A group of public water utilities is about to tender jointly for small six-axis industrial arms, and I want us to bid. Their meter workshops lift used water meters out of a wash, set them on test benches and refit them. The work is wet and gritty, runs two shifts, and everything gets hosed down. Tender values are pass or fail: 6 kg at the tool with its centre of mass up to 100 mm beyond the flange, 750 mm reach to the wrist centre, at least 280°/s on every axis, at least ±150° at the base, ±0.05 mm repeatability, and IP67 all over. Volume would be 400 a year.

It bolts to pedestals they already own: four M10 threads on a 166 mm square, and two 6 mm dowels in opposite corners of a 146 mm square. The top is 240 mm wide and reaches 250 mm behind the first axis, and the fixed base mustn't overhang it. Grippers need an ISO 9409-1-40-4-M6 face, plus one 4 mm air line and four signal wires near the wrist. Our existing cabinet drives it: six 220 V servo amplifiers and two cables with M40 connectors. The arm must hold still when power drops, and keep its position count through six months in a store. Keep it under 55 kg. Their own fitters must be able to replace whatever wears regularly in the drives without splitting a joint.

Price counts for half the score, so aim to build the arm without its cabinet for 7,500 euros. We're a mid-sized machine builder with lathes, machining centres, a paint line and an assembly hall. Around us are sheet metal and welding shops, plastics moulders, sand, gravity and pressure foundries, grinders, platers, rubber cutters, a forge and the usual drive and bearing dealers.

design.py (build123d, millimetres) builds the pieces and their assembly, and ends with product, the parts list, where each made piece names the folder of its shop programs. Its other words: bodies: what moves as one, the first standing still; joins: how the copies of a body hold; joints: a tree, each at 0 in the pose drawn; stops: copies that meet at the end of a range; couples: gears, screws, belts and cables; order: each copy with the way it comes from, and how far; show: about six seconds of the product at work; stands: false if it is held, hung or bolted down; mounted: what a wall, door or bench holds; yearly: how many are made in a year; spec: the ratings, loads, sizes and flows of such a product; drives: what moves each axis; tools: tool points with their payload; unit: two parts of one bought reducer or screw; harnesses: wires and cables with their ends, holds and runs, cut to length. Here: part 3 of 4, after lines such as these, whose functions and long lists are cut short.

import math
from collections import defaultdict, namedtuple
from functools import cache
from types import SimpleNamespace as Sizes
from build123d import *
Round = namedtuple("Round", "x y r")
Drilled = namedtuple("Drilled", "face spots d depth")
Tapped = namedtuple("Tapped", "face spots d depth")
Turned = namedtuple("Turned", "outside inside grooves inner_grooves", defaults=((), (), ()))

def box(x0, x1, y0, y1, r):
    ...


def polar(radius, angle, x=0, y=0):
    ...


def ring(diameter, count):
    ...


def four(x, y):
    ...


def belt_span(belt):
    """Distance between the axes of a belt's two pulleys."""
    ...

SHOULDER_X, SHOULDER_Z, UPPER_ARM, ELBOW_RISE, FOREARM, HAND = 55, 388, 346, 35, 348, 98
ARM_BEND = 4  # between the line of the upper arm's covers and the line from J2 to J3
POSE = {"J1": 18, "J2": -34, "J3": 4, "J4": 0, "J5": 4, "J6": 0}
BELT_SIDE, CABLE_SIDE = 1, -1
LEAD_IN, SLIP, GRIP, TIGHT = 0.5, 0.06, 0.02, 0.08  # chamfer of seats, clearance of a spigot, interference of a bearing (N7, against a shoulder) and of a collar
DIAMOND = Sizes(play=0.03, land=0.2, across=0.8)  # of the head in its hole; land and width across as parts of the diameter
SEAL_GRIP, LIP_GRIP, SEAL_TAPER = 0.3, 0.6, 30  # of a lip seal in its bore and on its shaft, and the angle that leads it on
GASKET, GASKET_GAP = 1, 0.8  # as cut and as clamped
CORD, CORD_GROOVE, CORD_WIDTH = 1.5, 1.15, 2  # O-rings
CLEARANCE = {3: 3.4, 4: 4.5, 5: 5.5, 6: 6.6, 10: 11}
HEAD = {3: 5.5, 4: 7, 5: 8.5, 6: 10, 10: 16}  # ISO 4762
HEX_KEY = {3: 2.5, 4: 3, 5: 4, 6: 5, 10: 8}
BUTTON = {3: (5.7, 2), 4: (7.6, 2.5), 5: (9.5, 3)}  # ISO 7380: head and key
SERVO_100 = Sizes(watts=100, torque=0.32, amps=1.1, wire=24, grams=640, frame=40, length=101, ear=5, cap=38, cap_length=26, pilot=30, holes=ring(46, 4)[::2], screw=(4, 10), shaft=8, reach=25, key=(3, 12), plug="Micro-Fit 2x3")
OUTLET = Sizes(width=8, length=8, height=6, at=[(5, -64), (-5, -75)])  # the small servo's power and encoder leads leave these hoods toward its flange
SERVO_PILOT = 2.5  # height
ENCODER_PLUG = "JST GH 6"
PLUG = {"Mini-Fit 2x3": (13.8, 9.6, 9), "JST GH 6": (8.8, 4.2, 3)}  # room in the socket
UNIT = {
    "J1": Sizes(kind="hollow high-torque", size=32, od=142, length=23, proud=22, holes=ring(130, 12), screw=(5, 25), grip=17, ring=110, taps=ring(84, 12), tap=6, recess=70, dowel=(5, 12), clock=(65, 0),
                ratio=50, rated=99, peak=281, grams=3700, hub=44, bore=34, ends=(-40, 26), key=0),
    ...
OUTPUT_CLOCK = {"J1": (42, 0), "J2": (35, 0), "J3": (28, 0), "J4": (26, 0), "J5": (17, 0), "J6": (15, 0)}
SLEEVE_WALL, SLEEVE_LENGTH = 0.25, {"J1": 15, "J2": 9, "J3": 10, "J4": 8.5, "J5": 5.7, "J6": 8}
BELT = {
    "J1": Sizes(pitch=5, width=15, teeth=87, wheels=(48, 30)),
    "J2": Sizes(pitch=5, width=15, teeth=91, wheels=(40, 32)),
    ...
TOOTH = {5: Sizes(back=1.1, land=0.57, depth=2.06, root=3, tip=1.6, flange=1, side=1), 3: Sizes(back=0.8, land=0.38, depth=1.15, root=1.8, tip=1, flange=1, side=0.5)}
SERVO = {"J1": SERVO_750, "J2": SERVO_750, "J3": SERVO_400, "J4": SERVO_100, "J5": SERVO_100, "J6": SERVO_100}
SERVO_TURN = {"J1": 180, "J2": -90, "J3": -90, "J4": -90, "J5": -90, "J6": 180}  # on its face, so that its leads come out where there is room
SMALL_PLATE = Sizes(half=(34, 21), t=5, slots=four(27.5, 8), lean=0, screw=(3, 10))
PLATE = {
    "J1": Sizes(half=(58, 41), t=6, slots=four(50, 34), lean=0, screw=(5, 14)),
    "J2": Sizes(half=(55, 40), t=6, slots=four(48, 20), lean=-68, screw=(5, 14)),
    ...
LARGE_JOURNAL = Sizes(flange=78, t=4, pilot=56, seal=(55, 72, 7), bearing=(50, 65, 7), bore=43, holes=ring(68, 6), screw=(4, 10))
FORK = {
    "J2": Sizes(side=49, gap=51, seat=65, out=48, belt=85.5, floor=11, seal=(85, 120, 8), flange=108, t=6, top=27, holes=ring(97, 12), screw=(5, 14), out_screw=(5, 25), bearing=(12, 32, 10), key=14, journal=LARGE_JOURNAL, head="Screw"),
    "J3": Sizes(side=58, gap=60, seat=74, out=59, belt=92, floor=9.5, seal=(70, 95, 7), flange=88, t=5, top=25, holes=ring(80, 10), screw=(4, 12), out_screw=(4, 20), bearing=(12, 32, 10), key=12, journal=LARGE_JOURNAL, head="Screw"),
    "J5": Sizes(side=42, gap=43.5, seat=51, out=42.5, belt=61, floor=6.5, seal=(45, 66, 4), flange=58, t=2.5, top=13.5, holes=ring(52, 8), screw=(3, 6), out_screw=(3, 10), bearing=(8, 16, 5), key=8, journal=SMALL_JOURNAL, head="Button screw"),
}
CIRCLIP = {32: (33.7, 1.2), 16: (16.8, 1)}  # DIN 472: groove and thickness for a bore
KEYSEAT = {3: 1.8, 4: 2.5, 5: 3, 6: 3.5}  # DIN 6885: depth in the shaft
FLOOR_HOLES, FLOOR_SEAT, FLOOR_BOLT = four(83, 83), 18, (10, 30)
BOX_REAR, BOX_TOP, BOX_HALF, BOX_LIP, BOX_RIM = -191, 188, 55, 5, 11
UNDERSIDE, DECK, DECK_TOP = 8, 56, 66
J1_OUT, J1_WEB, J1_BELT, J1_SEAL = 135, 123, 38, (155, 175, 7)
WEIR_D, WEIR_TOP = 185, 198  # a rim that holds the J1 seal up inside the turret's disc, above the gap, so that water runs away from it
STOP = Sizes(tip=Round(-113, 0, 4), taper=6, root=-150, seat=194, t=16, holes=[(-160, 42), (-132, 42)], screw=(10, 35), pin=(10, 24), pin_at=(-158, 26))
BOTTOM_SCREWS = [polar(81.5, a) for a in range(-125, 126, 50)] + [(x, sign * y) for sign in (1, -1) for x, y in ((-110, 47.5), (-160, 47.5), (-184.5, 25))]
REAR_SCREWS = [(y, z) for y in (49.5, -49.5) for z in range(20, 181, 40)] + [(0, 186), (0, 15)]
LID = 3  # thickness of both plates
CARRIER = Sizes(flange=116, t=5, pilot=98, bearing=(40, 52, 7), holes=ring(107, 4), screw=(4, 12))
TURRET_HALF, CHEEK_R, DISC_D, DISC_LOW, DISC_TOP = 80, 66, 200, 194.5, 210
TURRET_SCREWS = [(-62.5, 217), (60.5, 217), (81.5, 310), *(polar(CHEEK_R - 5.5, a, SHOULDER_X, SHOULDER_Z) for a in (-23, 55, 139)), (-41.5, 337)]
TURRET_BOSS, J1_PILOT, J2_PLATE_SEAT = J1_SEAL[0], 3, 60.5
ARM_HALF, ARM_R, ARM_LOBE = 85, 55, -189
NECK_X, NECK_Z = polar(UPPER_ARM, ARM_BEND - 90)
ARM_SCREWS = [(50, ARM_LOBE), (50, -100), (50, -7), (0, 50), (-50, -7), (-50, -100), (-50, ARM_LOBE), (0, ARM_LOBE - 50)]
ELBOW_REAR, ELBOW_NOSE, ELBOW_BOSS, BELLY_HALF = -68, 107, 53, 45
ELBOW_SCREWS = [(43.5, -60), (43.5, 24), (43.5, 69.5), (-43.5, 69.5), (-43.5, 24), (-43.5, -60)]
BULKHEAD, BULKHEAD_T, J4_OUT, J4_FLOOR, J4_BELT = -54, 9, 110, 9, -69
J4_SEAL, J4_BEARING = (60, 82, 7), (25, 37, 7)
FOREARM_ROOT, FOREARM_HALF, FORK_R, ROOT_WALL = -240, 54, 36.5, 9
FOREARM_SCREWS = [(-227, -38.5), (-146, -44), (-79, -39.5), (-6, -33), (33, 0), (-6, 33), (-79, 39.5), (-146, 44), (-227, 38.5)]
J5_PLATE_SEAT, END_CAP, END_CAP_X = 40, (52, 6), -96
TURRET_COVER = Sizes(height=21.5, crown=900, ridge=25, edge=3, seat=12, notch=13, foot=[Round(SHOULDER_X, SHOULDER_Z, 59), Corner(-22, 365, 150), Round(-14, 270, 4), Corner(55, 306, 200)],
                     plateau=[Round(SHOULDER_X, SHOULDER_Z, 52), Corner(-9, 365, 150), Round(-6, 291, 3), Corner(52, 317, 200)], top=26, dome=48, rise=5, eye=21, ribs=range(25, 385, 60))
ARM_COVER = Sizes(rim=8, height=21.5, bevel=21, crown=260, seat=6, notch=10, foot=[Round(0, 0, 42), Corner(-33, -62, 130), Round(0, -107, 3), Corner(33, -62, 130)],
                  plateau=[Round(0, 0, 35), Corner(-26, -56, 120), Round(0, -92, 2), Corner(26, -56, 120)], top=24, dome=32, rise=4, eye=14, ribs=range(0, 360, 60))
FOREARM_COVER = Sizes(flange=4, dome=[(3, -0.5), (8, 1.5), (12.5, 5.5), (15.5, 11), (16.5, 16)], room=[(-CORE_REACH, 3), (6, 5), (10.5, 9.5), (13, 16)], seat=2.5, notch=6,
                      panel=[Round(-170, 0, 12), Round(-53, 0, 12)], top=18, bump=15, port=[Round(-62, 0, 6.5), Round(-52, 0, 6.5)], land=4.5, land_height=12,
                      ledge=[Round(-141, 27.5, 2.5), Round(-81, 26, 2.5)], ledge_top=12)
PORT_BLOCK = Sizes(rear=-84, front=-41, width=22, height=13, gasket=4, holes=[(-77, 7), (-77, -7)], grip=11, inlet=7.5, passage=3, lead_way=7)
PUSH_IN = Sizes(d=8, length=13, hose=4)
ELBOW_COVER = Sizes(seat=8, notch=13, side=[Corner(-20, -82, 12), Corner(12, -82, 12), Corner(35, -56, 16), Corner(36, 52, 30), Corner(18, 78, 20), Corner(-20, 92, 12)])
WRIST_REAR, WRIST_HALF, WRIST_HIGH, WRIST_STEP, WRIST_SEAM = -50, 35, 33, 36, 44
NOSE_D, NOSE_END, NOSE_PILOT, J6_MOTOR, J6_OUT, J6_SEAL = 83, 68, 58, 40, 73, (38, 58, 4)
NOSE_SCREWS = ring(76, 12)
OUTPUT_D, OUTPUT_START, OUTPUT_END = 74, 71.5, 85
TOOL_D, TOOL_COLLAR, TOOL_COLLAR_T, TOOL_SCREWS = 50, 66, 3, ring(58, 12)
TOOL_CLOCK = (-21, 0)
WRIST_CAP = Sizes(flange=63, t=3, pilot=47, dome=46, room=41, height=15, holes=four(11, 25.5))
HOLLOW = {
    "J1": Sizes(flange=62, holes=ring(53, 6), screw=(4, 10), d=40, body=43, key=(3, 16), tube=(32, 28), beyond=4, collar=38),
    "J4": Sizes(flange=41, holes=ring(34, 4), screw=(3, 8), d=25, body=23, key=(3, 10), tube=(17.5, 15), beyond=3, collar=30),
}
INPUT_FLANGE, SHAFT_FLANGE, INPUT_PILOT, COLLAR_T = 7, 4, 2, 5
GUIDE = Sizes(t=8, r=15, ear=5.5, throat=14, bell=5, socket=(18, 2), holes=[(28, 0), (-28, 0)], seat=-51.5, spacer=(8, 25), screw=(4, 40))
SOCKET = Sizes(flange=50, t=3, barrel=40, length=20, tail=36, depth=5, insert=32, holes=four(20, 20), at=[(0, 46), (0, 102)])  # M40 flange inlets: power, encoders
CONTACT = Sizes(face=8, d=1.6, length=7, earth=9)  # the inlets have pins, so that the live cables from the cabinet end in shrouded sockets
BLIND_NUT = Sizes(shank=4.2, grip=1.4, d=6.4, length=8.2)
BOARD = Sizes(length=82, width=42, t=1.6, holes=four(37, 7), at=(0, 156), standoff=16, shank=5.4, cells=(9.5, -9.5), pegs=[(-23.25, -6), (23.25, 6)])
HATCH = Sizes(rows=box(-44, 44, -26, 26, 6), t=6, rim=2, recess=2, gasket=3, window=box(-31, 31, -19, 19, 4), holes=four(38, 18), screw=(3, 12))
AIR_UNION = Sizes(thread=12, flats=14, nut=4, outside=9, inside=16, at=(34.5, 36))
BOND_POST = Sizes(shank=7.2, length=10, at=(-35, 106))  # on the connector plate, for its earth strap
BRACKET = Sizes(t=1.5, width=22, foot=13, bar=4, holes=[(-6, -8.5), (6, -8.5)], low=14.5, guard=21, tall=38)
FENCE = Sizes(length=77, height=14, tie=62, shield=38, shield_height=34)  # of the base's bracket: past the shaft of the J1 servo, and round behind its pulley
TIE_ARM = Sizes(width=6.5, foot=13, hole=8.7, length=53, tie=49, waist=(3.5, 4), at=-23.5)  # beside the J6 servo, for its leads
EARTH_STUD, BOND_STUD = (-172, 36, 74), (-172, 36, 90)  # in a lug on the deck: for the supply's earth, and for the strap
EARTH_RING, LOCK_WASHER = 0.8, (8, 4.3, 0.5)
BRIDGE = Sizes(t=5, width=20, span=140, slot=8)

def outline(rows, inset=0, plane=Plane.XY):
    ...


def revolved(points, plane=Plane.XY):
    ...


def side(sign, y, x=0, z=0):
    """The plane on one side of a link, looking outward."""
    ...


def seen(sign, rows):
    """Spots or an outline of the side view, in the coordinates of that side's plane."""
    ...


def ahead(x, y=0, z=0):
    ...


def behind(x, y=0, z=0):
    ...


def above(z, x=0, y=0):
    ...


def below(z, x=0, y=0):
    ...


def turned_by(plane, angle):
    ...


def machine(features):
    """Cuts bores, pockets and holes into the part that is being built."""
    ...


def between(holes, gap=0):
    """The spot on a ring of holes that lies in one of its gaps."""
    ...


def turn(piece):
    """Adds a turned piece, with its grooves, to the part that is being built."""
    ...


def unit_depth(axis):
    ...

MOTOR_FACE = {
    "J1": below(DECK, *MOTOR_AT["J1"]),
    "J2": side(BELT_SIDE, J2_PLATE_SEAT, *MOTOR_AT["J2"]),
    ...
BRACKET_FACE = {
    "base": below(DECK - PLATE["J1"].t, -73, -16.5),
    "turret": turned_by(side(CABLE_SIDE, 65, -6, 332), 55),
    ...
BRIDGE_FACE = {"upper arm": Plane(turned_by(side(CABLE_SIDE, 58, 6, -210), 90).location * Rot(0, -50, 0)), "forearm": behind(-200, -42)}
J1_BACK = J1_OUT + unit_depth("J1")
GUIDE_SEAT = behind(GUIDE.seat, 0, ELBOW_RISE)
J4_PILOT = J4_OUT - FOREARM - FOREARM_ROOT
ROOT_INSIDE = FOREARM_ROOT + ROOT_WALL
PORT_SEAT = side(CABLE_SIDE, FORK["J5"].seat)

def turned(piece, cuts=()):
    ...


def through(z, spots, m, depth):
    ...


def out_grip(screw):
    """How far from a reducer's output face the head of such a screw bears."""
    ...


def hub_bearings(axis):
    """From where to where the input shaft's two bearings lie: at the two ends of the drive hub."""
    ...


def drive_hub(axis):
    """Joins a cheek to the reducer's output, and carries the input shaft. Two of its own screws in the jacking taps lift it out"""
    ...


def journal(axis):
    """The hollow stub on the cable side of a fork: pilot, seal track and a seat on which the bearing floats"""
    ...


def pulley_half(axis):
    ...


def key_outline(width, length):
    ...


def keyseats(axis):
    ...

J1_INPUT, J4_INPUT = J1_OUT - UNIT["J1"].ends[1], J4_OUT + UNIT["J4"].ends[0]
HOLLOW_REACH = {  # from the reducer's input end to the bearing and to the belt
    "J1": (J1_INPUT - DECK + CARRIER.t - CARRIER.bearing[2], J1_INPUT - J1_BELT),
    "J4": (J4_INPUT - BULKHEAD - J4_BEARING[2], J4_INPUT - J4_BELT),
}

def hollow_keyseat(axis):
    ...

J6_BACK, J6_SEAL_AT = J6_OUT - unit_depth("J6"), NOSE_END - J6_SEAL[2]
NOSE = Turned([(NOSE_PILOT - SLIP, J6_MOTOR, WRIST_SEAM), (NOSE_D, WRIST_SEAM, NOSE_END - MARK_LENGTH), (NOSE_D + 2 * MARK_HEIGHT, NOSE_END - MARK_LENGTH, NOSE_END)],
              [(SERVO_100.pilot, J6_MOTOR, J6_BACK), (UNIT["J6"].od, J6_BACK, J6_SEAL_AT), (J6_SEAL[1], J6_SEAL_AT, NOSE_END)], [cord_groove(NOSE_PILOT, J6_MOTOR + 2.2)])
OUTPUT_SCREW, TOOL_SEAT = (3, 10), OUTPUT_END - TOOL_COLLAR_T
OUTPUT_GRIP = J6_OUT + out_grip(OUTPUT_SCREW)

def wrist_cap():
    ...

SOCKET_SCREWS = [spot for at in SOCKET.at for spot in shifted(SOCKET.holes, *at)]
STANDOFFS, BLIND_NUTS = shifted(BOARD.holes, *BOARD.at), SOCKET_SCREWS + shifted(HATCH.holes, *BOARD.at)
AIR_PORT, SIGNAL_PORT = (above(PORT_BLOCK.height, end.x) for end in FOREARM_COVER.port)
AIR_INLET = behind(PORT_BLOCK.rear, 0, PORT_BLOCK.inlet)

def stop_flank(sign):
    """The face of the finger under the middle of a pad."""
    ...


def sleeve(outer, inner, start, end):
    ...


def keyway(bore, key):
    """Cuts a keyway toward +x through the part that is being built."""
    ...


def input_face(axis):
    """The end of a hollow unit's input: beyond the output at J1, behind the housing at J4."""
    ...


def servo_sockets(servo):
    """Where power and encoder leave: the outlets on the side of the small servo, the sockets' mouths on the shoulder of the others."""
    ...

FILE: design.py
def make_servo(servo):
    shoulder = servo.cap_length - servo.length
    with BuildPart() as case:
        with BuildSketch() as frame:
            Rectangle(servo.frame, servo.frame)
            chamfer(frame.vertices(), servo.frame / 14)
        extrude(amount=shoulder)
        with BuildSketch(above(-servo.ear)):  # grooves for the screws and their key
            with Locations(*four(servo.frame / 2, servo.frame / 2)):
                relief = servo.frame - 2 * servo.holes[0][0] + HEAD[servo.screw[0]] + 1
                RectangleRounded(relief, relief, 3)
        extrude(amount=shoulder, mode=Mode.SUBTRACT)
        with BuildSketch(above(shoulder)):  # encoder cap
            Circle(servo.cap / 2)
            if servo is not SERVO_100:
                with Locations((servo.frame / 2, 0)):
                    Rectangle(30, servo.frame, mode=Mode.SUBTRACT)
        extrude(amount=-servo.cap_length)
        add(sleeve(servo.pilot - SLIP / 2, 0, 0, SERVO_PILOT))
        for mouth, plug in zip(servo_sockets(servo), (servo.plug, ENCODER_PLUG)):
            if servo is SERVO_100:
                extrude(outline(box(-OUTLET.height - 2, OUTLET.height / 2, -OUTLET.width / 2, OUTLET.width / 2, 1.5), 0, mouth), amount=-OUTLET.length)
                continue
            length, width, depth = PLUG[plug]
            with Locations(mouth):
                Box(length + 2.4, width + 2.4, 10, align=(Align.CENTER, Align.CENTER, Align.MAX))
                Box(length + 0.2, width + 0.2, depth, align=(Align.CENTER, Align.CENTER, Align.MAX), mode=Mode.SUBTRACT)
        add([sleeve(servo.shaft + 0.1, 0, shoulder + 2, SERVO_PILOT), sleeve(servo.frame / 2 + 1, 0, 0.7 * shoulder - 0.2, 0.2 - 2 * servo.ear)], mode=Mode.SUBTRACT)
        machine([through(0, servo.holes, servo.screw[0], servo.ear)])
    return case.part


def make_servo_rotor(servo):
    shoulder, (key, length) = servo.cap_length - servo.length, servo.key
    with BuildPart() as rotor:
        turn(Turned([(servo.shaft, shoulder + 3, 0.7 * shoulder), (servo.frame / 2, 0.7 * shoulder, -2 * servo.ear), (servo.shaft, -2 * servo.ear, servo.reach)]))
        extrude(outline(key_outline(key, length), 0, Plane((servo.shaft / 2 - KEYSEAT[key], 0, servo.reach - 1 - length / 2), x_dir=(0, 0, 1), z_dir=(1, 0, 0))), amount=key)
    return rotor.part


def belt_course(belt):
    """Pitch radii, the runs' lean and their length."""
    r1, r2 = (teeth * belt.pitch / math.tau for teeth in belt.wheels)
    lean = math.asin((r1 - r2) / belt_span(belt))
    return r1, r2, lean, belt_span(belt) * math.cos(lean)


def on_belt(belt, s, h):
    """The point s along the loop, clockwise from the top of the driven pulley, and h outside the pitch line."""
    r1, r2, lean, run = belt_course(belt)
    wrap = r2 * (math.pi - 2 * lean)
    if s < run:
        return (r1 + h) * math.sin(lean) + s * math.cos(lean), (r1 + h) * math.cos(lean) - s * math.sin(lean)
    if s < run + wrap:
        return polar(r2 + h, 90 - math.degrees(lean + (s - run) / r2), belt_span(belt))
    if s < 2 * run + wrap:
        x, y = on_belt(belt, 2 * run + wrap - s, h)
        return x, -y
    return polar(r1 + h, math.degrees(lean - (s - 2 * run - wrap) / r1) - 90)


def make_belt(axis):
    belt = BELT[axis]
    tooth, (r1, r2, _, _) = TOOTH[belt.pitch], belt_course(belt)
    flank = [(-tooth.root / 2, 0), (-tooth.tip / 2, tooth.depth), (tooth.tip / 2, tooth.depth), (tooth.root / 2, 0)]
    teeth = Wire.make_polygon([on_belt(belt, (k + 0.5) * belt.pitch + u, -tooth.land - v) for k in range(belt.teeth) for u, v in flank])
    with BuildPart() as loop:
        back = outline([Round(0, 0, r1), Round(belt_span(belt), 0, r2)], -tooth.back).outer_wire()
        extrude(Pos(0, 0, -belt.width / 2) * Face(back, [teeth]), amount=belt.width, dir=(0, 0, 1))
    return loop.part


def pulley_sizes(axis, driven):
    belt, servo = BELT[axis], SERVO[axis]
    tooth, teeth = TOOTH[belt.pitch], belt.wheels[not driven]
    bore, key = (servo.shaft, servo.key[0]) if not driven else (HOLLOW[axis].d, HOLLOW[axis].key[0]) if axis in HOLLOW else (UNIT[axis].bore, UNIT[axis].key)
    screw = (4, 4) if bore > 10 else (3, 3)
    tip = teeth * belt.pitch / math.tau - tooth.land - 0.03
    root = tip - tooth.depth - 0.1
    return Sizes(teeth=teeth, bore=bore, key=key, screw=screw, tip=tip, root=root, taps=[Tapped(behind(-root), [(0, 0)], screw[0], root - bore / 2 + 0.3)])


def pulley_overhang(axis):
    """From the outer face of the input shaft's last bearing to the belt."""
    if axis in FORK:
        return FORK[axis].belt - FORK[axis].out - hub_bearings(axis)[1]
    bearing, belt = HOLLOW_REACH[axis]
    return belt - bearing - {"J1": CARRIER.bearing, "J4": J4_BEARING}[axis][2]


def make_pulley(axis, driven):
    """The motor's pulley has flanges. The driven one has none, so that the belt slides on from the side. A key drives each, and a set screw keeps it on."""
    size, tooth, half = pulley_sizes(axis, driven), TOOTH[BELT[axis].pitch], pulley_half(axis)
    gap = [(size.tip, -tooth.root / 2 - 0.15), (size.root, -tooth.tip / 2 - 0.1), (size.root, tooth.tip / 2 + 0.1), (size.tip, tooth.root / 2 + 0.15)]
    with BuildPart() as pulley:
        with BuildSketch():
            Polygon(*(polar(r, k * 360 / size.teeth + math.degrees(u / r)) for k in range(size.teeth) for r, u in gap), align=None)
        extrude(amount=half, both=True)
        if not driven:
            add([sleeve(round(2 * (size.tip + tooth.back) + 2), 0, z, z + tooth.flange) for z in (-half, half - tooth.flange)])
        else:  # its boss stops on the bearing's inner ring
            add(sleeve(size.bore + (4.5 if size.bore > 10 else 3), 0, -pulley_overhang(axis), -half))
        Hole(size.bore / 2)
        keyway(size.bore, size.key)
        machine([Drilled(behind(-size.tip), [(0, 0)], size.screw[0], size.tip)])
    return pulley.part


def make_outer_ring(bore, outer, width):
    return turned(Turned([(outer, 0, width)], [(bore + 0.4 * (outer - bore) + 0.1, 0, width)]))


def make_inner_ring(bore, outer, width):
    return turned(Turned([(bore + 0.4 * (outer - bore), 0, width)], [(bore, 0, width)]))


def make_lip_seal(bore, outer, width):
    """Its main lip points to z = width, toward the weather, so that water presses it shut. A second lip behind it keeps the grease between the two."""
    r, wall = (bore - LIP_GRIP) / 2, (outer + SEAL_GRIP - bore + LIP_GRIP) / 2
    profile = ((0, 0.02), (0.18, 0.1), (0.24, 0), (1, 0), (1, 1), (0.75, 1), (0.75, 0.3), (0.3, 0.3), (0.35, 0.9), (0.2, 0.9), (0, 0.72), (0, 0.64), (0.12, 0.42), (0.12, 0.26), (0, 0.1))
    return revolved([(r + a * wall, b * width) for a, b in profile])


def sleeved_shaft(axis):
    return TURRET_BOSS if axis == "J1" else UNIT[axis].ring


def make_wear_sleeve(axis):
    """It is bevelled at the end that meets the seal."""
    bore, track, length = (sleeved_shaft(axis) - TIGHT) / 2, sleeved_shaft(axis) / 2 + SLEEVE_WALL, SLEEVE_LENGTH[axis]
    return revolved([(bore, 0), (track, 0), (track, length - 1), (track - SLEEVE_WALL, length), (bore, length)])


def make_stop_pin():
    d, length = STOP.pin
    return turned(Turned([(d + GRIP, -length / 2, length / 2)]))


def make_dowel(d, length):
    """The round shank, below z = 0, is pressed in. The head slips in, and is relieved on four sides to two lands that look along y"""
    shank, head, end = (d + GRIP) / 2, (d - DIAMOND.play) / 2, length / 2
    land, across = DIAMOND.land * d / 2, DIAMOND.across * d / 2
    edge = math.sqrt(head**2 - land**2)
    with BuildPart() as pin:
        add(revolved([(0, -end), (shank - LEAD_IN, -end), (shank, LEAD_IN - end), (shank, 0), (head, 0), (head, end - LEAD_IN), (head - LEAD_IN, end), (0, end)]))
        with BuildSketch():
            Polygon((across, 0), (land, -edge), (land, -d), (d, -d), (d, d), (land, d), (land, edge), align=None)
            mirror(about=Plane.YZ)
        extrude(amount=end, mode=Mode.SUBTRACT)
    return pin.part

def make_o_ring(seat):
    """As it lies in its groove, in a bore of that diameter."""
    with BuildPart() as o_ring:
        Torus(seat / 2 - CORD_GROOVE + CORD / 2, CORD / 2)
    return o_ring.part


def make_circlip(bore):
    with BuildPart() as clip:
        add(sleeve(CIRCLIP[bore][0], 0.82 * bore, 0, CIRCLIP[bore][1]))
        Box(bore, bore / 4, bore, align=(Align.MIN, Align.CENTER, Align.CENTER), mode=Mode.SUBTRACT)
    return clip.part


def make_key(width, length):
    with BuildPart() as key:
        extrude(outline(key_outline(width, length)), amount=width)
    return key.part


def hexagon_socket(across, z, depth):
    with BuildSketch(above(z)) as hexagon:
        RegularPolygon(across / 2, 6, major_radius=False)
    extrude(hexagon.sketch, amount=-depth, mode=Mode.SUBTRACT)


def make_screw(m, length):
    with BuildPart() as screw:
        add(revolved([(0, -length), (0.4 * m, -length), (m / 2, 0.1 * m - length), (m / 2, 0), (HEAD[m] / 2, 0), (HEAD[m] / 2, 0.9 * m), (HEAD[m] / 2 - 0.1 * m, m), (0, m)]))
        hexagon_socket(HEX_KEY[m], m, 0.55 * m)
    return screw.part


def make_button_screw(m, length):
    (head, key), top = BUTTON[m], 0.55 * m
    with BuildPart() as screw:
        with BuildSketch(Plane.XZ):
            with BuildLine():
                Polyline((0.2 * head, top), (0, top), (0, -length), (0.4 * m, -length), (m / 2, 0.1 * m - length), (m / 2, 0), (head / 2, 0), (head / 2, 0.15 * top))
                RadiusArc((0.2 * head, top), (head / 2, 0.15 * top), 0.6 * head)
            make_face()
        revolve(axis=Axis.Z)
        hexagon_socket(key, top, 0.65 * top)
    return screw.part


def make_set_screw(m, length):
    with BuildPart() as screw:
        turn(Turned([(m, -length, 0)]))
        hexagon_socket(m / 2, 0, length / 2)
    return screw.part


def make_spacer():
    d, length = GUIDE.spacer
    return turned(Turned([(d, 0, length)], [(CLEARANCE[GUIDE.screw[0]], 0, length)]))


def make_earth_screw():
    return make_screw(4, 8)


def make_earth_lock_washer():
    return turned(Turned([(LOCK_WASHER[0], 0, LOCK_WASHER[2])], [(LOCK_WASHER[1], 0, LOCK_WASHER[2])]))


STANDOFF_TAPS = [Tapped(above(BOARD.standoff), [(0, 0)], 3, 6)]


def make_standoff():
    return turned(Turned([(BOARD.shank + TIGHT, 0, BOARD.standoff)]), STANDOFF_TAPS)


BOND_POST_TAPS = [Tapped(above(BOND_POST.length), [(0, 0)], 4, 7.3)]


def make_bond_post():
    return turned(Turned([(BOND_POST.shank + TIGHT, 0, BOND_POST.length)]), BOND_POST_TAPS)


BLIND_NUT_TAPS = [Tapped(above(BLIND_NUT.grip), [(0, 0)], 3, 5.5)]


def make_blind_nut():
    return turned(Turned([(BLIND_NUT.d, -BLIND_NUT.length, 0), (BLIND_NUT.shank + TIGHT, 0, BLIND_NUT.grip)]), BLIND_NUT_TAPS)


def make_panel_socket():
    with BuildPart() as socket:
        with BuildSketch():
            RectangleRounded(SOCKET.flange, SOCKET.flange, 4)
            Circle(SOCKET.tail / 2, mode=Mode.SUBTRACT)
        extrude(amount=SOCKET.t)
        turn(Turned([(SOCKET.tail, -SOCKET.depth, 0), (SOCKET.barrel, 0, SOCKET.length)], [(SOCKET.insert, -SOCKET.depth, SOCKET.length)]))
        machine([through(SOCKET.t, SOCKET.holes, 3, SOCKET.t)])
    return socket.part


def make_contact_insert():
    """The earth pin in the middle leads."""
    with BuildPart() as insert:
        turn(Turned([(SOCKET.insert, -SOCKET.depth, CONTACT.face)]))
        for spots, length in (([(0, 0)], CONTACT.earth), ([*ring(8, 6), *ring(16, 12), *ring(24, 18)], CONTACT.length)):
            with BuildSketch(above(CONTACT.face)), Locations(*spots):
                Circle(CONTACT.d / 2)
            extrude(amount=length)
    return insert.part


def make_end_cap():
    return turned(Turned([(END_CAP[0] + SEAL_GRIP, 0, END_CAP[1])], [(END_CAP[0] - 4, 0, END_CAP[1] - 1.5), (0, END_CAP[1] - 1.5, END_CAP[1])]))


def port_fitting(*steps, cuts=()):
    """An M5 stud with a captive sealing ring under its collar."""
    return turned(Turned([(5, -4, 0), *steps]), cuts)


def make_air_fitting():
    return port_fitting((PUSH_IN.d, 0, PUSH_IN.length), cuts=[Drilled(above(PUSH_IN.length), [(0, 0)], d, depth) for d, depth in ((PUSH_IN.hose, PUSH_IN.length - 2), (2, PUSH_IN.length + 4))])


def make_air_plug():
    with BuildPart() as plug:
        add(port_fitting((8, 0, 2.5)))
        hexagon_socket(2.5, 2.5, 2.5)
    return plug.part


def make_tool_socket():
    """With its cap on."""
    return port_fitting((8, 0, 2), (6, 2, 6.5))


def hexagon(across, height):
    with BuildSketch() as flats:
        RegularPolygon(across / 2, 6, major_radius=False, rotation=30)
    extrude(flats.sketch, amount=height)


def make_air_union():
    size = AIR_UNION
    with BuildPart() as union:
        turn(Turned([(size.thread, -size.inside, 0), (size.thread - 2, 0, size.outside)]))
        hexagon(size.flats, size.nut)
        Hole(PUSH_IN.hose / 2)
    return union.part


def make_air_union_nut():
    with BuildPart() as nut:
        hexagon(AIR_UNION.flats, AIR_UNION.nut)
        Hole(AIR_UNION.thread / 2)
    return nut.part



TURRET = Pos(0, 0, FLOOR_BOLT[1] - FLOOR_SEAT)
BASE = TURRET * Rot(0, 0, -POSE["J1"])
SHOULDER = TURRET * Pos(SHOULDER_X, 0, SHOULDER_Z)
ARM = SHOULDER * Rot(0, POSE["J2"], 0) * Pos(0, 0, UPPER_ARM) * Rot(0, ARM_BEND, 0)
ELBOW = ARM * Rot(0, POSE["J3"] - ARM_BEND, 0)
FORE = ELBOW * Pos(FOREARM, 0, ELBOW_RISE) * Rot(POSE["J4"], 0, 0)
WRIST = FORE * Rot(0, POSE["J5"], 0)
FLANGE = WRIST * Rot(POSE["J6"], 0, 0)
FRAME = {"base": BASE, "turret": TURRET, "upper arm": ARM, "elbow": ELBOW, "forearm": FORE, "wrist": WRIST, "flange": FLANGE}
LINKS = {axis: pair for axis, pair in zip(POSE, zip(FRAME, list(FRAME)[1:]))}  # the link that carries each axis, and the link that it moves
CENTRE = {"J2": ((SHOULDER_X, SHOULDER_Z), (NECK_X, NECK_Z)), "J3": ((0, 0), (0, 0)), "J5": ((0, 0), (0, 0))}  # in both links

PLACES, BODIES, JOINS = defaultdict(list), defaultdict(list), []


def on(link, plane):
    return FRAME[link] * plane.location


def up(place, z):
    return place * Pos(0, 0, z)


def point(place, *xyz):
    return (place * Pos(*xyz)).position


def way(place, x=0, y=0, z=1):
    return point(place, x, y, z) - place.position


def fit(piece, body, place, seat=None, join="press"):
    """Lists one copy of a piece, and gives its name."""
    PLACES[piece].append(place)
    BODIES[body].append(name := f"{piece}-{len(PLACES[piece])}")
    if seat:
        JOINS.append([name, seat, join])
    return name


def put(names, start, travel=60):
    return {"put": names, "from": start, "travel": travel}


def step(piece, body, place, travel=60, seat=None, join="press"):
    """Fits a copy along its own z."""
    return put([fit(piece, body, place, seat, join)], way(place), travel)


def group(name, steps, start, travel):
    return [{"group": name, "steps": steps}, put(["@" + name], start, travel)]


def sized(kind, sizes):
    return kind + "x".join(f"{size:g}" for size in sizes)


def screws(size, body, place, spots, head="Screw"):
    # Screws and set screws go in with thread locker, which is listed as no join
    return put([fit(sized(f"{head} M", size), body, place * Pos(x, y)) for x, y in spots], way(place), size[1] + 20)


def dowel(axis, body, place, spot, seat):
    """Its head stands out of the piece that it is pressed into, with the lands square to the line from the spigot's centre."""
    return step(sized("Dowel ", UNIT[axis].dowel), body, place * Pos(*spot) * Rot(0, 0, math.degrees(math.atan2(spot[1], spot[0]))), 15, seat)


def bearing(sizes, outer_body, inner_body, place, housing=None, shaft=None):
    """It is pressed into the housing or onto the shaft that is named. Where both are, retaining compound holds it on the shaft."""
    name = sized("Bearing ", sizes)
    return put([fit(name + " outer ring", outer_body, place, housing), fit(name + " inner ring", inner_body, place, shaft, "glue" if housing else "press")], way(place), 70)


def pulley_turn(axis, driven):
    """The angle from the belt's line at which a pulley's gaps take the belt's teeth."""
    belt = BELT[axis]
    _, r2, lean, run = belt_course(belt)
    pitch = 360 / belt.wheels[not driven]
    first = 90 - math.degrees(lean) + (pitch / 2 if driven else math.degrees((run - belt.pitch / 2) / r2))
    return first + round((180 - first) / pitch) * pitch


def belt_place(axis):
    """On the driven pulley, with x toward the motor."""
    face = {"J1": below(J1_BELT), "J4": behind(J4_BELT, 0, ELBOW_RISE)}.get(axis) or side(BELT_SIDE, FORK[axis].belt, *CENTRE[axis][0])
    motor = face.to_local_coords(MOTOR_FACE[axis].origin)
    return on(LINKS[axis][0], turned_by(face, math.degrees(math.atan2(motor.Y, motor.X))))


def pulley_place(axis, driven):
    return belt_place(axis) * Pos(0 if driven else belt_span(BELT[axis]), 0) * Rot(0, 0, pulley_turn(axis, driven))


def pulley(axis, driven):
    size, place, body = pulley_sizes(axis, driven), pulley_place(axis, driven), f"{axis} input" if driven else f"{axis} motor"
    return [step(f"{axis} {'driven' if driven else 'motor'} pulley", body, place), step(sized("Set screw M", size.screw), body, place * behind(-size.bore / 2 - size.screw[1]).location, 35)]


def servo_place(axis):
    return on(LINKS[axis][0], turned_by(MOTOR_FACE[axis], SERVO_TURN[axis]))


MOTORS = {}


def motor(axis, rotor_place):
    servo, link, place = SERVO[axis], LINKS[axis][0], servo_place(axis)
    MOTORS[axis] = [fit(f"Servo {servo.watts} W", link, place), fit(f"Servo {servo.watts} W rotor", f"{axis} motor", rotor_place)]
    return [put(MOTORS[axis], -way(place)), screws(servo.screw, link, place * below(-servo.ear).location, seen(1, servo.holes))]


def belt_drive(axis):
    """The loose belt is hung between the flanges of the motor's pulley. It goes in with the motor and its plate, and slides onto the driven pulley from the side."""
    link, size = LINKS[axis][0], PLATE[axis]
    face, wheel = on(link, MOTOR_FACE[axis]), pulley_place(axis, False)
    steps = [{"put": [fit("Small motor plate" if size is SMALL_PLATE else f"{axis} motor plate", link, face)]}, *motor(axis, up(wheel, (face.position - wheel.position).dot(way(face)))), *pulley(axis, False),
             {"put": [fit(f"{axis} belt", link, belt_place(axis))], "in_place": "wound"}]
    return [*pulley(axis, True), *group(f"{axis} motor", steps, way(face), 190), screws(size.screw, link, up(face, size.t), size.slots, "Button screw" if axis == "J1" else "Screw")]


def reducer(axis, seat, housing_link, housing, output_link, output, generator):
    # Flange sealant lies under each reducer, on its output face and under the tool flange, and is listed as no piece
    unit = UNIT[axis]
    names = [fit(f"{axis} reducer output", output_link, output), fit(f"{axis} reducer housing", housing_link, housing), fit(f"{axis} wave generator", f"{axis} input" if axis in BELT else f"{axis} motor", generator)]
    return [dowel(axis, housing_link, up(housing, -unit_depth(axis)), unit.clock, seat), put(names, way(housing), 170), screws(unit.screw, housing_link, up(housing, unit.grip - unit_depth(axis)), unit.holes)]


def wear_sleeve(axis, face):
    """It is pressed over a reducer's output at the bench, until its end lies in that face. An arbor screwed to the output's taps takes the force, so that none goes through the bearings."""
    return step(f"{axis} wear sleeve", LINKS[axis][axis not in FORK], up(face, -SLEEVE_LENGTH[axis]), 30, f"{axis} reducer output-1")


def shaft_place(axis):
    return up(pulley_place(axis, True), FORK[axis].out - FORK[axis].belt)


def inner_link(axis, casting):
    """Reducer, bearing and seals go into a link before it enters its fork."""
    fork, size, (outer, inner), (there, here) = FORK[axis], FORK[axis].journal, LINKS[axis], CENTRE[axis]
    output = on(outer, side(BELT_SIDE, fork.out, *there))
    pin, unit, bolts = reducer(axis, casting, inner, on(inner, side(BELT_SIDE, fork.out, *here)), outer, output, shaft_place(axis))
    steps = [pin, *group(f"{axis} reducer", [unit, wear_sleeve(axis, output)], way(output), 170), bolts,
             step(sized("Lip seal ", fork.seal), inner, on(inner, side(BELT_SIDE, fork.side - fork.seal[2] - 1, *here)), 30, casting)]
    seal = on(inner, side(CABLE_SIDE, fork.side - size.seal[2] - 1, *here))
    return [*steps, bearing(size.bearing, inner, outer, up(seal, -1 - size.bearing[2]), casting), step(sized("Lip seal ", size.seal), inner, seal, 30, casting)]


def o_ring(seat, body, place, piece):
    return {"put": [fit(f"O-ring for {seat:g}", body, up(place, piece.grooves[0][1] + CORD_WIDTH / 2))], "in_place": "opened"}  # stretched over its spigot


def fork_joint(axis):
    """The drive hub and the journal close a fork from both sides."""
    fork, unit, size, link, spinning = FORK[axis], UNIT[axis], FORK[axis].journal, LINKS[axis][0], f"{axis} input"
    hub, stub, shaft = on(link, side(BELT_SIDE, fork.out, *CENTRE[axis][0])), on(link, side(CABLE_SIDE, fork.seat, *CENTRE[axis][0])), shaft_place(axis)
    first, last = hub_bearings(axis)
    seats, name = (up(hub, first + fork.bearing[2]) * Rot(180, 0, 0), up(hub, last - fork.bearing[2])), "Large journal" if size is LARGE_JOURNAL else "Small journal"
    spindle = [{"put": [fit(f"{axis} input shaft", spinning, shaft)]}, *(bearing(fork.bearing, link, spinning, seat, shaft=f"{axis} input shaft-1") for seat in seats),
               *(step(sized("Key ", (unit.key, fork.key)), spinning, shaft * seat.location, 10) for seat in keyseats(axis))]
    drive = [{"put": [fit(f"{axis} drive hub", link, hub)]}, dowel(axis, link, hub * Rot(180, 0, 0), OUTPUT_CLOCK[axis], f"{axis} drive hub-1"),
             dowel(axis, link, up(hub, fork.seat - fork.out) * Rot(180, 0, 0), between(fork.holes), f"{axis} drive hub-1"),
             *group(f"{axis} spindle", spindle, way(hub), 70), step(f"Circlip {fork.bearing[1]}", link, up(hub, last)), o_ring(unit.ring, link, hub, drive_hub(axis)[0])]
    copy = fit(name, link, stub)
    support = [{"put": [copy]}, step(name + " liner", link, stub, 50, copy), o_ring(size.pilot, link, stub, journal(axis)[0])]
    return [*group(f"{axis} hub", drive, way(hub), 70), screws(fork.out_screw, link, up(hub, out_grip(fork.out_screw)), unit.taps), screws(fork.screw, link, up(hub, fork.seat - fork.out + fork.t), fork.holes, fork.head),
            *group(f"{axis} journal", support, way(stub), 60), screws(size.screw, link, up(stub, size.t), size.holes, fork.head), *belt_drive(axis)]


def hollow_place(axis):
    return up(pulley_place(axis, True), -HOLLOW_REACH[axis][1])


def hollow_generator(axis):
    return hollow_place(axis) * input_face(axis).location.inverse()


def hollow_input(axis):
    size, place = HOLLOW[axis], hollow_place(axis)
    return [step(f"{axis} input shaft", f"{axis} input", place, 110), screws(size.screw, f"{axis} input", up(place, SHAFT_FLANGE), size.holes)]


def hollow_key(axis):
    return step(sized("Key ", HOLLOW[axis].key), f"{axis} input", hollow_place(axis) * hollow_keyseat(axis).location, 10)


def bracket(link, piece="Cable bracket", screw=(4, 8)):
    place = on(link, BRACKET_FACE[link])
    return [step(piece, link, place), screws(screw, link, up(place, BRACKET.t), BRACKET.holes)]


def cable_guide():
    seat = on("elbow", GUIDE_SEAT)
    return [put([fit("Spacer", "elbow", seat * Pos(*spot)) for spot in GUIDE.holes], way(seat)), step("J4 cable guide", "elbow", up(seat, GUIDE.spacer[1])),
            screws(GUIDE.screw, "elbow", up(seat, GUIDE.spacer[1] + GUIDE.t), GUIDE.holes)]


def earth_stud(seat):
    """The washer bears on the ring terminal of an earth wire."""
    return [step("Earth lock washer", "base", up(seat, EARTH_RING)), step("Earth screw", "base", up(seat, EARTH_RING + LOCK_WASHER[2]))]


def lid(link, face, gasket, piece, size, seat, spots, gasket_face=None, head="Screw"):
    place = on(link, face)
    return [put([fit(gasket, link, on(link, gasket_face or face))], way(place)), step(piece, link, up(place, GASKET_GAP)), screws(size, link, up(place, GASKET_GAP + seat), spots, head)]


def j1_stop():
    seat = on("base", above(STOP.seat))
    finger = [{"put": [fit("Stop finger", "base", seat)]}, *(step("Stop pad", "base", on("base", stop_flank(sign)), 10, "Stop finger-1", "glue") for sign in (1, -1))]
    return [step("Stop pin", "base", seat * Pos(*STOP.pin_at), 30, "Base-1"), *group("J1 stop", finger, way(seat), 40), screws(STOP.screw, "base", up(seat, STOP.t), STOP.holes)]


def base_and_turret():
    output, deck = on("base", below(J1_OUT)), on("base", below(DECK))
    steps = [{"put": [fit("Base", "base", BASE)]}, step(sized("Lip seal ", J1_SEAL), "base", on("base", above(WEIR_TOP - J1_SEAL[2])), 40, "Base-1"),
             dowel("J1", "base", on("base", above(J1_OUT)), OUTPUT_CLOCK["J1"], "Base-1"), *j1_stop()]
    turret = [{"put": [fit("Turret", "turret", TURRET)]}, step("J1 cable tube", "turret", on("turret", below(J1_BACK)), 20, "Turret-1"), step("J1 wear sleeve", "turret", on("turret", below(WEIR_TOP)), 200, "Turret-1"),
              *reducer("J1", "Turret-1", "turret", on("turret", below(J1_OUT)), "base", output, hollow_generator("J1")), *hollow_input("J1")]
    return [*steps, *group("turret", turret, (0, 0, 1), 180), screws((UNIT["J1"].tap, 20), "base", on("base", below(J1_WEB)), UNIT["J1"].taps),
            step("Bearing carrier", "base", deck, 70), screws(CARRIER.screw, "base", up(deck, CARRIER.t), CARRIER.holes),
            bearing(CARRIER.bearing, "base", "J1 input", up(deck, CARRIER.t - CARRIER.bearing[2]), "Bearing carrier-1", "J1 input shaft-1"), hollow_key("J1"), *belt_drive("J1")]


def upper_arm():
    return [*group("upper arm", [{"put": [fit("Upper arm", "upper arm", ARM)]}, *inner_link("J2", "Upper arm-1")], way(ARM), 150), *fork_joint("J2")]


def elbow():
    housing, shaft = on("elbow", ahead(J4_OUT, 0, ELBOW_RISE)), on("elbow", behind(J4_INPUT, 0, ELBOW_RISE))
    steps = [{"put": [fit("Elbow housing", "elbow", ELBOW)]}, *inner_link("J3", "Elbow housing-1")]
    pin, unit, bolts = reducer("J4", "Elbow housing-1", "elbow", housing, "forearm", on("forearm", ahead(J4_OUT - FOREARM)), hollow_generator("J4"))
    return [*group("elbow", steps, way(ARM), 150), *fork_joint("J3"), pin, *group("J4 reducer", [unit, wear_sleeve("J4", up(housing, -J4_PILOT)), *hollow_input("J4")], way(housing), 200), bolts,
            step(sized("Lip seal ", J4_SEAL), "elbow", up(housing, ELBOW_NOSE - J4_SEAL[2] - J4_OUT), 30, "Elbow housing-1"),
            bearing(J4_BEARING, "elbow", "J4 input", up(shaft, HOLLOW_REACH["J4"][0]), "Elbow housing-1", "J4 input shaft-1"),
            hollow_key("J4"), *bracket("elbow", "Elbow cable bracket"), *belt_drive("J4")]


def forearm():
    steps = [{"put": [fit("Forearm", "forearm", FORE)]}, step("J4 cable tube", "forearm", on("forearm", behind(J4_OUT - FOREARM)), 20, "Forearm-1"),
             dowel("J4", "forearm", on("forearm", ahead(J4_OUT - FOREARM)) * Rot(180, 0, 0), OUTPUT_CLOCK["J4"], "Forearm-1")]
    return [*group("forearm", steps, way(FORE, 1, 0, 0), 200), screws((UNIT["J4"].tap, 14), "forearm", on("forearm", ahead(ROOT_INSIDE)), UNIT["J4"].taps),
            step("End cap", "forearm", on("forearm", ahead(END_CAP_X)), 140, "Forearm-1"), *cable_guide()]


def wrist():
    nose, flange, cap = on("wrist", ahead(0)), on("flange", ahead(0)), on("wrist", behind(WRIST_REAR))
    holder = on("wrist", BRACKET_FACE["wrist"])
    pin, unit, bolts = reducer("J6", "Wrist nose-1", "wrist", up(nose, J6_OUT), "flange", up(flange, J6_OUT), up(nose, J6_OUT))
    hand = [{"put": [fit("Wrist nose", "wrist", nose)]}, pin, *group("J6 reducer", [unit, wear_sleeve("J6", up(flange, OUTPUT_START))], way(nose), 100), bolts, *motor("J6", up(nose, J6_MOTOR)),
            put([fit("Wrist cable bracket", "wrist", holder)], way(WRIST, 0, CABLE_SIDE, 0)), screws((3, 6), "wrist", up(holder, BRACKET.t), [(0, -TIE_ARM.hole)]),
            step(sized("Lip seal ", J6_SEAL), "wrist", up(nose, J6_SEAL_AT), 30, "Wrist nose-1"), o_ring(NOSE_PILOT, "wrist", nose, NOSE)]
    steps = [{"put": [fit("Wrist housing", "wrist", WRIST)]}, dowel("J6", "wrist", up(nose, WRIST_SEAM), between(NOSE_SCREWS), "Wrist housing-1"), *inner_link("J5", "Wrist housing-1"),
             *group("J6 drive", hand, way(nose), 100), screws((3, 30), "wrist", up(nose, NOSE_END), NOSE_SCREWS),
             *group("wrist cap", [{"put": [fit("Wrist cap", "wrist", cap)]}, o_ring(WRIST_CAP.pilot, "wrist", cap, wrist_cap()[0])], way(cap), 30), screws((3, 8), "wrist", up(cap, WRIST_CAP.t), WRIST_CAP.holes)]
    disc = [{"put": [fit("Output disc", "flange", flange)]}, dowel("J6", "flange", up(flange, J6_OUT) * Rot(180, 0, 0), OUTPUT_CLOCK["J6"], "Output disc-1"),
            dowel("J6", "flange", up(flange, TOOL_SEAT), TOOL_CLOCK, "Output disc-1")]
    return [*group("wrist", steps, way(FORE, 1, 0, 0), 120), *fork_joint("J5"), *group("output disc", disc, way(flange), 60), screws(OUTPUT_SCREW, "flange", up(flange, OUTPUT_GRIP), UNIT["J6"].taps),
            step("Tool flange", "flange", flange), screws((3, 8), "flange", up(flange, OUTPUT_END), TOOL_SCREWS)]


PORT = on("forearm", PORT_SEAT)


def user_port():
    steps = [{"put": [fit("Port block", "forearm", PORT)]},
             *(step(piece, "forearm", PORT * face.location, 20) for piece, face in (("Air fitting", AIR_INLET), ("Air plug", AIR_PORT), ("Tool socket", SIGNAL_PORT)))]
    return [*group("user port", steps, way(PORT), 40), screws((3, 16), "forearm", up(PORT, PORT_BLOCK.grip), PORT_BLOCK.holes), step("Port gasket", "forearm", up(PORT, PORT_BLOCK.height), 20)]


PANEL = on("base", behind(BOX_REAR - GASKET_GAP - LID))
POST_PLACE = PANEL * Pos(*BOND_POST.at) * Rot(0, 180, 0)
BOARD_PLACE = PANEL * Pos(*BOARD.at, -BOARD.standoff) * Rot(0, 180, 0)


def connector_panel():
    # Standoffs, post and nuts are clinched: as they are pressed in, the bare plate flows into a knurled groove, which also earths the sockets' shells
    steps = [{"put": [fit("Connector plate", "base", up(PANEL, -LID))]},
             put([fit("Standoff", "base", PANEL * Pos(*spot) * Rot(0, 180, 0), "Connector plate-1") for spot in STANDOFFS], way(PANEL)),
             put([fit("Blind nut", "base", PANEL * Pos(*spot, -LID), "Connector plate-1") for spot in BLIND_NUTS], -way(PANEL)),
             put([fit("Bond post", "base", POST_PLACE, "Connector plate-1")], way(PANEL)), *earth_stud(up(POST_PLACE, BOND_POST.length)),
             step("Air union", "base", PANEL * Pos(*AIR_UNION.at)), step("Air union nut", "base", PANEL * Pos(*AIR_UNION.at, -LID) * Rot(0, 180, 0)),
             put([fit("Socket gasket", "base", PANEL * Pos(*spot)) for spot in SOCKET.at], way(PANEL)),
             put([fit("Panel socket", "base", PANEL * Pos(*spot, GASKET_GAP)) for spot in SOCKET.at], way(PANEL)), screws((3, 10), "base", up(PANEL, GASKET_GAP + SOCKET.t), SOCKET_SCREWS),
             put([fit("Contact insert", "base", PANEL * Pos(*spot, GASKET_GAP)) for spot in SOCKET.at], -way(PANEL)),
             step("Battery board", "base", BOARD_PLACE), screws((3, 6), "base", up(BOARD_PLACE, BOARD.t), BOARD.holes)]
    return [step("Connector gasket", "base", on("base", behind(BOX_REAR))), *group("connector panel", steps, way(PANEL), 45), screws((4, 10), "base", PANEL, REAR_SCREWS)]


def covers():
    steps = lid("base", below(UNDERSIDE), "Bottom gasket", "Bottom plate", (4, 10), LID, BOTTOM_SCREWS, head="Button screw")
    hatch = PANEL * Pos(*BOARD.at)
    steps += [step("Hatch gasket", "base", hatch), step("Battery hatch", "base", hatch), screws(HATCH.screw, "base", up(hatch, HATCH.t), HATCH.holes)]
    for sign, name in ((BELT_SIDE, "belt"), (CABLE_SIDE, "cable")):
        flat = side(CABLE_SIDE, TURRET_HALF if sign == CABLE_SIDE else -TURRET_HALF - GASKET)
        steps += lid("turret", side(sign, TURRET_HALF), "Turret gasket", f"Turret {name} cover", (4, 20), TURRET_COVER.seat, seen(sign, TURRET_SCREWS), flat)
        steps += lid("upper arm", turned_by(side(sign, ARM_HALF), 90 + 90 * sign), "Arm gasket", "Arm cover", (4, 14), ARM_COVER.seat, ARM_SCREWS)
        steps += lid("forearm", side(sign, FOREARM_HALF), "Forearm gasket", f"Forearm {name} cover", (3, 8), FOREARM_COVER.seat, FOREARM_SCREWS, head="Button screw")
    return steps + lid("elbow", behind(ELBOW_REAR), "Elbow gasket", "Elbow cover", (4, 16), ELBOW_COVER.seat, ELBOW_SCREWS)


def floor_bolts():
    """One bolt in each corner of the foot."""
    return [{"put": [fit(sized("Screw M", FLOOR_BOLT), "base", on("base", above(FLOOR_SEAT, x, y)))], "path": [[0, 0, 45], way(BASE, 0, 1.5 * y, 0)]} for x, y in FLOOR_HOLES]


MECHANISM = [*base_and_turret(), *upper_arm(), *elbow(), *forearm(), *wrist(), *user_port(), *bracket("base", "Base cable bracket", (4, 6)), *bracket("turret"), *bracket("upper arm"), *bracket("forearm")]
ORDER = [*MECHANISM, *earth_stud(on("base", behind(*EARTH_STUD))), *earth_stud(on("base", behind(*BOND_STUD))), *connector_panel(), *covers(), *floor_bolts()]


# The harnesses
#
# Supply rails. All but the last come from the controller's cabinet through the two panel sockets:
#   motor phases   six servo drives, 220 V: J1 and J2 4.4 A (AWG18), J3 2.6 A (AWG20), J4 to J6 1.1 A (AWG24). Each drive limits its current to
#                  the peak torque of its reducer, for seconds: 9.1 A at J1, 8.7 at J2, 5 at J3 and 2.7 or less at the wrist. The contacts bear 13 A.
#   brakes         six outputs, 24 V, 0.4 A each (AWG26); a brake shuts when its output drops
#   encoders       5 V, 0.15 A from each drive, on loose wires: AWG26 to J1, J2 and J3, AWG24 to the others. At 60 C J6 loses 0.07 V in the arm,
#                  and gets 4.8 V behind 5 m of 0.25 mm2 from the cabinet. RS-485 is a twisted pair in a spiral screen
#   tool           24 V, 0.5 A, with one output and one input, to the socket in the forearm's port
#   encoder backup 3.6 V, 0.1 mA each, from two cells behind the hatch: 11 months switched off. They are changed one at a time
# The stop buttons on the cabinet and the pendant open the drives' contactor and the brake outputs.
# Each link is earthed through its motor, by AWG20 or more: 0.08 ohm at the wrist.
# All wires are fine-stranded and lie loose in greased braid. Only the data pairs have a jacket: 1.8 across, they bear 1100 degrees a metre each way,
# and would get 1000 at J1 and 850 at J4 if the stretch along the axis took all the twist.
# The arm's harness is finished and tested on the bench, and threaded from the base. Its plugs pass every bore, so it draws back through J4 for a new belt;
# the belt of J1 passes over the connector plate. The small servos come with leads, whose plugs lie under the elbow's and the forearm's covers.
# The screens run from the shell of their socket through a spare pin of each inline plug, and each crimp contact is the size of its wire; neither is listed

ENCODER_CORES = [("5V", "red", 26, 0.15), ("0V", "black", 26, 0.15), ("D+", "blue", 30, 0.02), ("D-", "violet", 30, 0.02), ("BAT+", "orange", 30, 0.001), ("BAT-", "grey", 30, 0.001)]
LONG_SUPPLY = [(net, colour, 24, amps) for net, colour, _, amps in ENCODER_CORES[:2]]
TOOL_CORES = [("24V", "brown", 26, 0.5), ("IN", "white", 28, 0.02), ("0V", "blue", 26, 0.5), ("OUT", "black", 28, 0.3)]
PAIRS = {  # inline plugs: kind, link, place, the way to the arm's harness, and the row of pins
    "J4_motor": (SERVO_100.plug, "elbow", (-92, -34, -17), (0, 0, 1), (1, 0, 0)),
    "J4_encoder": ("DF11 2x4", "elbow", (-92, -24, -23), (0, 0, 1), (1, 0, 0)),
    "J5_motor": (SERVO_100.plug, "forearm", (-174, -50, 24), (-1, 0, 0), (0, 0, 1)),
    "J5_encoder": ("DF11 2x4", "forearm", (-170, -57, 12), (-1, 0, 0), (0, 0, 1)),
    "J6_motor": (SERVO_100.plug, "forearm", (-174, -50, -24), (-1, 0, 0), (0, 0, 1)),
    "J6_encoder": ("DF11 2x4", "forearm", (-170, -57, -12), (-1, 0, 0), (0, 0, 1)),
    "tool": ("DF11 2x2", "forearm", (-86, -57, 16), (-1, 0, 0), (0, 0, 1)),
}
LEAD_SETS = {"J4 motor lead": ["J4_motor"], "J4 encoder lead": ["J4_encoder"], "J5 motor lead": ["J5_motor"], "J5 encoder lead": ["J5_encoder"], "J6 leads": ["J6_motor", "J6_encoder"], "Tool lead": ["tool"]}


def led(link, *spots):
    return [list(point(FRAME[link], *spot)) for spot in spots]


def sleeved(*via, cover="braid"):
    return {"via": list(via), "cover": cover}


def tie(copy, place, at, along):
    return {"tie": copy, "at": point(place, *at), "along": way(place, *along)}


def bracket_tie(copy, link, height, off, x=0):
    return tie(copy, on(link, BRACKET_FACE[link]), (x, off, height - BRACKET.bar / 2), (1, 0, 0))


def inline(name, sign, mate):
    plug, link, at, out, row = PAIRS[name]
    return {"by": plug, "body": link, "at": point(FRAME[link], *at), "out": way(FRAME[link], *out) * sign, "row": way(FRAME[link], *row), "mates": mate, "keyed": "J5's leads end in pins, J6's in sockets"}


def servo_end(axis, name, by):
    place = servo_place(axis) * servo_sockets(SERVO[axis])[name == "encoder"].location
    return {"on": MOTORS[axis][0], "by": by, "at": place.position, "out": way(place), "row": way(place, 1, 0, 0)}


def loose_wires(owner, cores, start, first, end, last=0):
    return [[f"{owner}_{net}", f"{start}.{first + pin}", f"{end}.{last + pin}", f"AWG{gauge} {colour} flex PTFE", amps] for pin, (net, colour, gauge, amps) in enumerate(cores, 1)]


def motor_wires(axis, start, first, end, earth):
    servo = SERVO[axis]
    cores = [("U", "red", servo.wire, servo.amps), ("V", "white", servo.wire, servo.amps), ("W", "black", servo.wire, servo.amps), ("PE", "green-yellow", earth, 0), ("BRAKE+", "yellow", 26, 0.4), ("BRAKE-", "blue", 26, 0.4)]
    return loose_wires(axis, cores, start, first, end)


def data_pair(axis, first):
    cores = [[f"{axis}_{net}", str(first + pin), str(pin), colour, amps] for pin, (net, colour, _, amps) in enumerate(ENCODER_CORES[2:4], 3)]
    return {"kind": "1x2x0.05 screened PTFE robot cable", "d": 1.8, "from": "signals", "to": f"{axis}_encoder", "cores": cores}

ENDS = {
    **{name: {"on": f"Panel socket-{k}", "drawn": f"Contact insert-{k}", "by": "M40 37", "at": point(PANEL, *at, GASKET_GAP - SOCKET.depth), "out": -way(PANEL), "amps": 13, "mm2": 1.5,
              "keyed": f"insert turned to key position {k}"} for k, (name, at) in enumerate(zip(("power", "signals"), SOCKET.at), 1)},
    "battery": {"board": "Battery board-1", "ref": "J1"},
    "earth": {"on": "Base-1", "by": "ring M4", "at": point(BASE, *EARTH_STUD), "out": way(PANEL, 1, 0, 0), "row": way(PANEL)},
    "air_in": {"on": "Air union-1", "by": "fitting", "at": point(PANEL, *AIR_UNION.at, -AIR_UNION.inside), "out": -way(PANEL), "after": "@connector panel"},
    "air_out": {"on": "Air fitting-1", "by": "fitting", "at": point(PORT * AIR_INLET.location, 0, 0, PUSH_IN.length), "out": way(PORT, -1, 0, 0)},
    **{f"{axis}_{name}": servo_end(axis, name, plug) for axis in ("J1", "J2", "J3") for name, plug in (("motor", SERVO[axis].plug), ("encoder", ENCODER_PLUG))},
    **{name: inline(name, 1, f"{harness}.{name}") for harness, names in LEAD_SETS.items() for name in names},
}
WIRES = [["PE", "power.37", "earth.1", "AWG16 green-yellow PTFE", 0], *loose_wires("TOOL", TOOL_CORES, "signals", 24, "tool")]
CABLES = [{"kind": "PU hose 4x2.5", "d": PUSH_IN.hose, "from": "air_in", "to": "air_out"}]
for k, axis in enumerate(POSE):
    WIRES += motor_wires(axis, "power", 6 * k, f"{axis}_motor", min(20, SERVO[axis].wire))
    WIRES += loose_wires(axis, LONG_SUPPLY if SERVO[axis] is SERVO_100 else ENCODER_CORES[:2], "signals", 4 * k, f"{axis}_encoder")
    WIRES += loose_wires(axis, ENCODER_CORES[4:], "battery", 2 * k, f"{axis}_encoder", 4)
    CABLES.append(data_pair(axis, 4 * k))
HOLDS = {
    "branch": {"at": point(BASE, -179, -20, 88), "along": (0, 0, 1)},
    "floor": bracket_tie("Base cable bracket-1", "base", BRACKET.tall - 1, 6.5, -FENCE.tie),
    "base": bracket_tie("Base cable bracket-1", "base", BRACKET.tall - 1, 6.5),
    "turret": bracket_tie("Cable bracket-1", "turret", BRACKET.low, 6.5),
    "neck": tie("Upper arm-1", on("upper arm", BRIDGE_FACE["upper arm"]), (0, 0, 6), (1, 0, 0)),
    "arm": bracket_tie("Cable bracket-2", "upper arm", BRACKET.low, 5.5),
    "elbow": tie("Elbow cable bracket-1", on("elbow", BRACKET_FACE["elbow"]), (3, 5.2, BRACKET.low - 1.5 * BRACKET.bar), (0, 0, 1)),
    "forearm": tie("Forearm-1", on("forearm", BRIDGE_FACE["forearm"]), (0, 0, -BRIDGE.t - 4.7), (1, 0, 0)),
}
RUNS = [  # those to the connector plate let it be drawn 60 mm off
    ["signals", 85, *led("base", (-172, 8, 108), (-168, -8, 120), (-178, -20, 110)), "branch"],
    sleeved("battery", 85, *led("base", (-168, -12, 122), (-174, -34, 116)), "branch", cover="twisted"),
    sleeved("J1_motor", 190, *led("base", (-153, -14, 179), (-159, -26, 168), (-164, -20, 130), (-166, -4, 88), (-180, -2, 62)), "power", cover="ties"),
    ["J1_encoder", 142, *led("base", (-150, -22, 180), (-158, -40, 162), (-168, -34, 125)), "branch"],
    ["branch", 108, *led("base", (-184.5, -18, 58), (-181, -20, 38), (-163, -23, 20)), "floor"],
    ["power", 125, *led("base", (-174, 8, 40), (-168, 26, 28), (-162, 18, 14), (-160, -8, 14), (-152, -22, 15)), "floor"],
    ["air_in", 58, *led("base", (-160, -37, 28)), "floor"],
    sleeved("floor", FENCE.tie, "base"),
    ["power", 90, *led("base", (-182, 14, 52), (-184, 10, 66), (-178, 4, 80), (-172, 14, 78)), "earth"],
    sleeved("base", 452, *led("base", (-52, -17, 14.5), (-32, -3, 14.5), (-8, 3, 18), (6, 0, 46), (0, 0, 120)), *led("turret", (0, 4, 180), (0, -22, 208), (-22, -64, 226), (-42, -78, 275)), "turret"),
    ["turret", 120, *led("turret", (8, -82, 348), (28, -84, 322), (15, -72, 296)), "J2_motor"],
    ["turret", 130, *led("turret", (4, -86, 348), (16, -90, 322), (-2, -72, 296)), "J2_encoder"],
    sleeved("turret", 278, *led("turret", (22, -86, 374), (52, -62, 386)), *led("upper arm", (NECK_X, -30, NECK_Z + 10), (NECK_X, -20, -302), (16, -21, -262)), "neck"),
    ["neck", 95, *led("upper arm", (16, -78, -185), (14, -66, -160)), "J3_motor"],
    ["neck", 100, *led("upper arm", (-12, -74, -185), (-12, -60, -160)), "J3_encoder"],
    sleeved("neck", 125, *led("upper arm", (2, -85, -165)), "arm"),
    sleeved("arm", 230, *led("upper arm", (0, -94, -45), (0, -78, -4)), *led("elbow", (2, -50, 0), (-22, -29, 7)), "elbow"),
    ["elbow", 40, "J4_motor"],
    ["elbow", 49, "J4_encoder"],
    sleeved("elbow", 351, *led("elbow", (-82, -29, 12), (-89, -17, 22), (-83, -4, 32), (-72, 0, ELBOW_RISE), (20, 0, ELBOW_RISE), (112, 0, ELBOW_RISE)),
            *led("forearm", (-215, 4, 0), (-192, 9, 0), (-177, -4, 0), (-186, -24, 0)), "forearm"),
    *(["forearm", length, f"{axis}_{name}"] for axis in ("J5", "J6") for name, length in (("motor", 41), ("encoder", 31))),
    sleeved("forearm", 117, *led("forearm", (-175, -63, 3), (-135, -64.5, 8)), "tool", cover="twisted"),
    ["forearm", 108, *led("forearm", (-175, -63, -2), (-135, -64.5, 0)), "air_out"],
]
LEADS = {  # free length and way to each plug, from its unit or from the tie in the fork
    "J4_motor": (115, *led("elbow", (-50, -34.5, -32), (-72, -39, -36))),
    "J4_encoder": (140, *led("elbow", (-50, -34.5, -42), (-72, -39, -44), (-90, -30, -42))),
    "J5_motor": (70, *led("forearm", (-146, -14, 28), (-156, -34, 27))),
    "J5_encoder": (110, *led("forearm", (-136, -6, 30), (-160, -16, 24), (-160, -40, 13))),
    "J6_motor": (86, *led("forearm", (-135, -52, -27))),
    "J6_encoder": (95, *led("forearm", (-135, -58, -22))),
    "tool": (50, *led("forearm", (-52, -54.5, 7), (-60, -56, 15))),
}
WRIST_HOLDS = {"wrist": {**tie("Wrist cable bracket-1", on("wrist", BRACKET_FACE["wrist"]), (0, -3.7, TIE_ARM.tie), (0, 0, -1)), "after": sized("Lip seal ", J6_SEAL) + "-1"},
               "fork": bracket_tie("Cable bracket-3", "forearm", BRACKET.low - 1, -4)}
WRIST_RUNS = [["J6_motor_outlet", 15.5, "wrist"], ["J6_encoder_outlet", 30, "wrist"], sleeved("wrist", 134, *led("wrist", (2, -33, -3)), *led("forearm", (0, -50, 0), (-18, -61, -9), (-50, -61, -17)), "fork")]


def leads(harness, names):
    """The leads that a small servo or the tool socket comes with. An encoder's three pairs lie in tinned copper braid."""
    ends, wires, runs = {}, [], []
    for name in names:
        (axis, _, kind), unit = name.partition("_"), f"{name}_outlet"
        outlet = servo_end(axis, kind, "lead") if kind else {"on": "Tool socket-1", "by": "lead", "at": point(PORT * SIGNAL_PORT.location, 0, 0, -4), "out": -way(PORT)}
        ends |= {unit: {**outlet, "pitch": 0.9}, name: {**inline(name, -1, f"Arm harness.{name}"), "fitted_in_place": not kind}}
        wires += motor_wires(axis, unit, 0, name, SERVO_100.wire) if kind == "motor" else loose_wires(axis.upper(), ENCODER_CORES if kind else TOOL_CORES, unit, 0, name)
        runs.append(sleeved("fork" if axis == "J6" else unit, *LEADS[name], name, cover={"motor": "braid", "encoder": "grey braid"}.get(kind, "twisted")))
    return {"name": harness, "ends": ends, "wires": wires, **({"holds": WRIST_HOLDS, "runs": WRIST_RUNS + runs} if axis == "J6" else {"runs": runs})}


STRAP = {"name": "Earth strap", "wires": [["PE", "base.1", "plate.1", "AWG16 green-yellow flex PTFE", 0]], "runs": [["base", 95, *led("base", (-172, 14, 100), (-176, 20, 128), (-181, 31, 133)), "plate"]],
         "ends": {"base": {"on": "Base-1", "by": "ring M4", "at": point(BASE, *BOND_STUD), "out": way(PANEL, 1, 0, 0), "row": way(PANEL)},
                  "plate": {"on": "Bond post-1", "by": "ring M4", "at": point(POST_PLACE, 0, 0, BOND_POST.length), "out": (0, 0, 1), "row": way(POST_PLACE)}}}
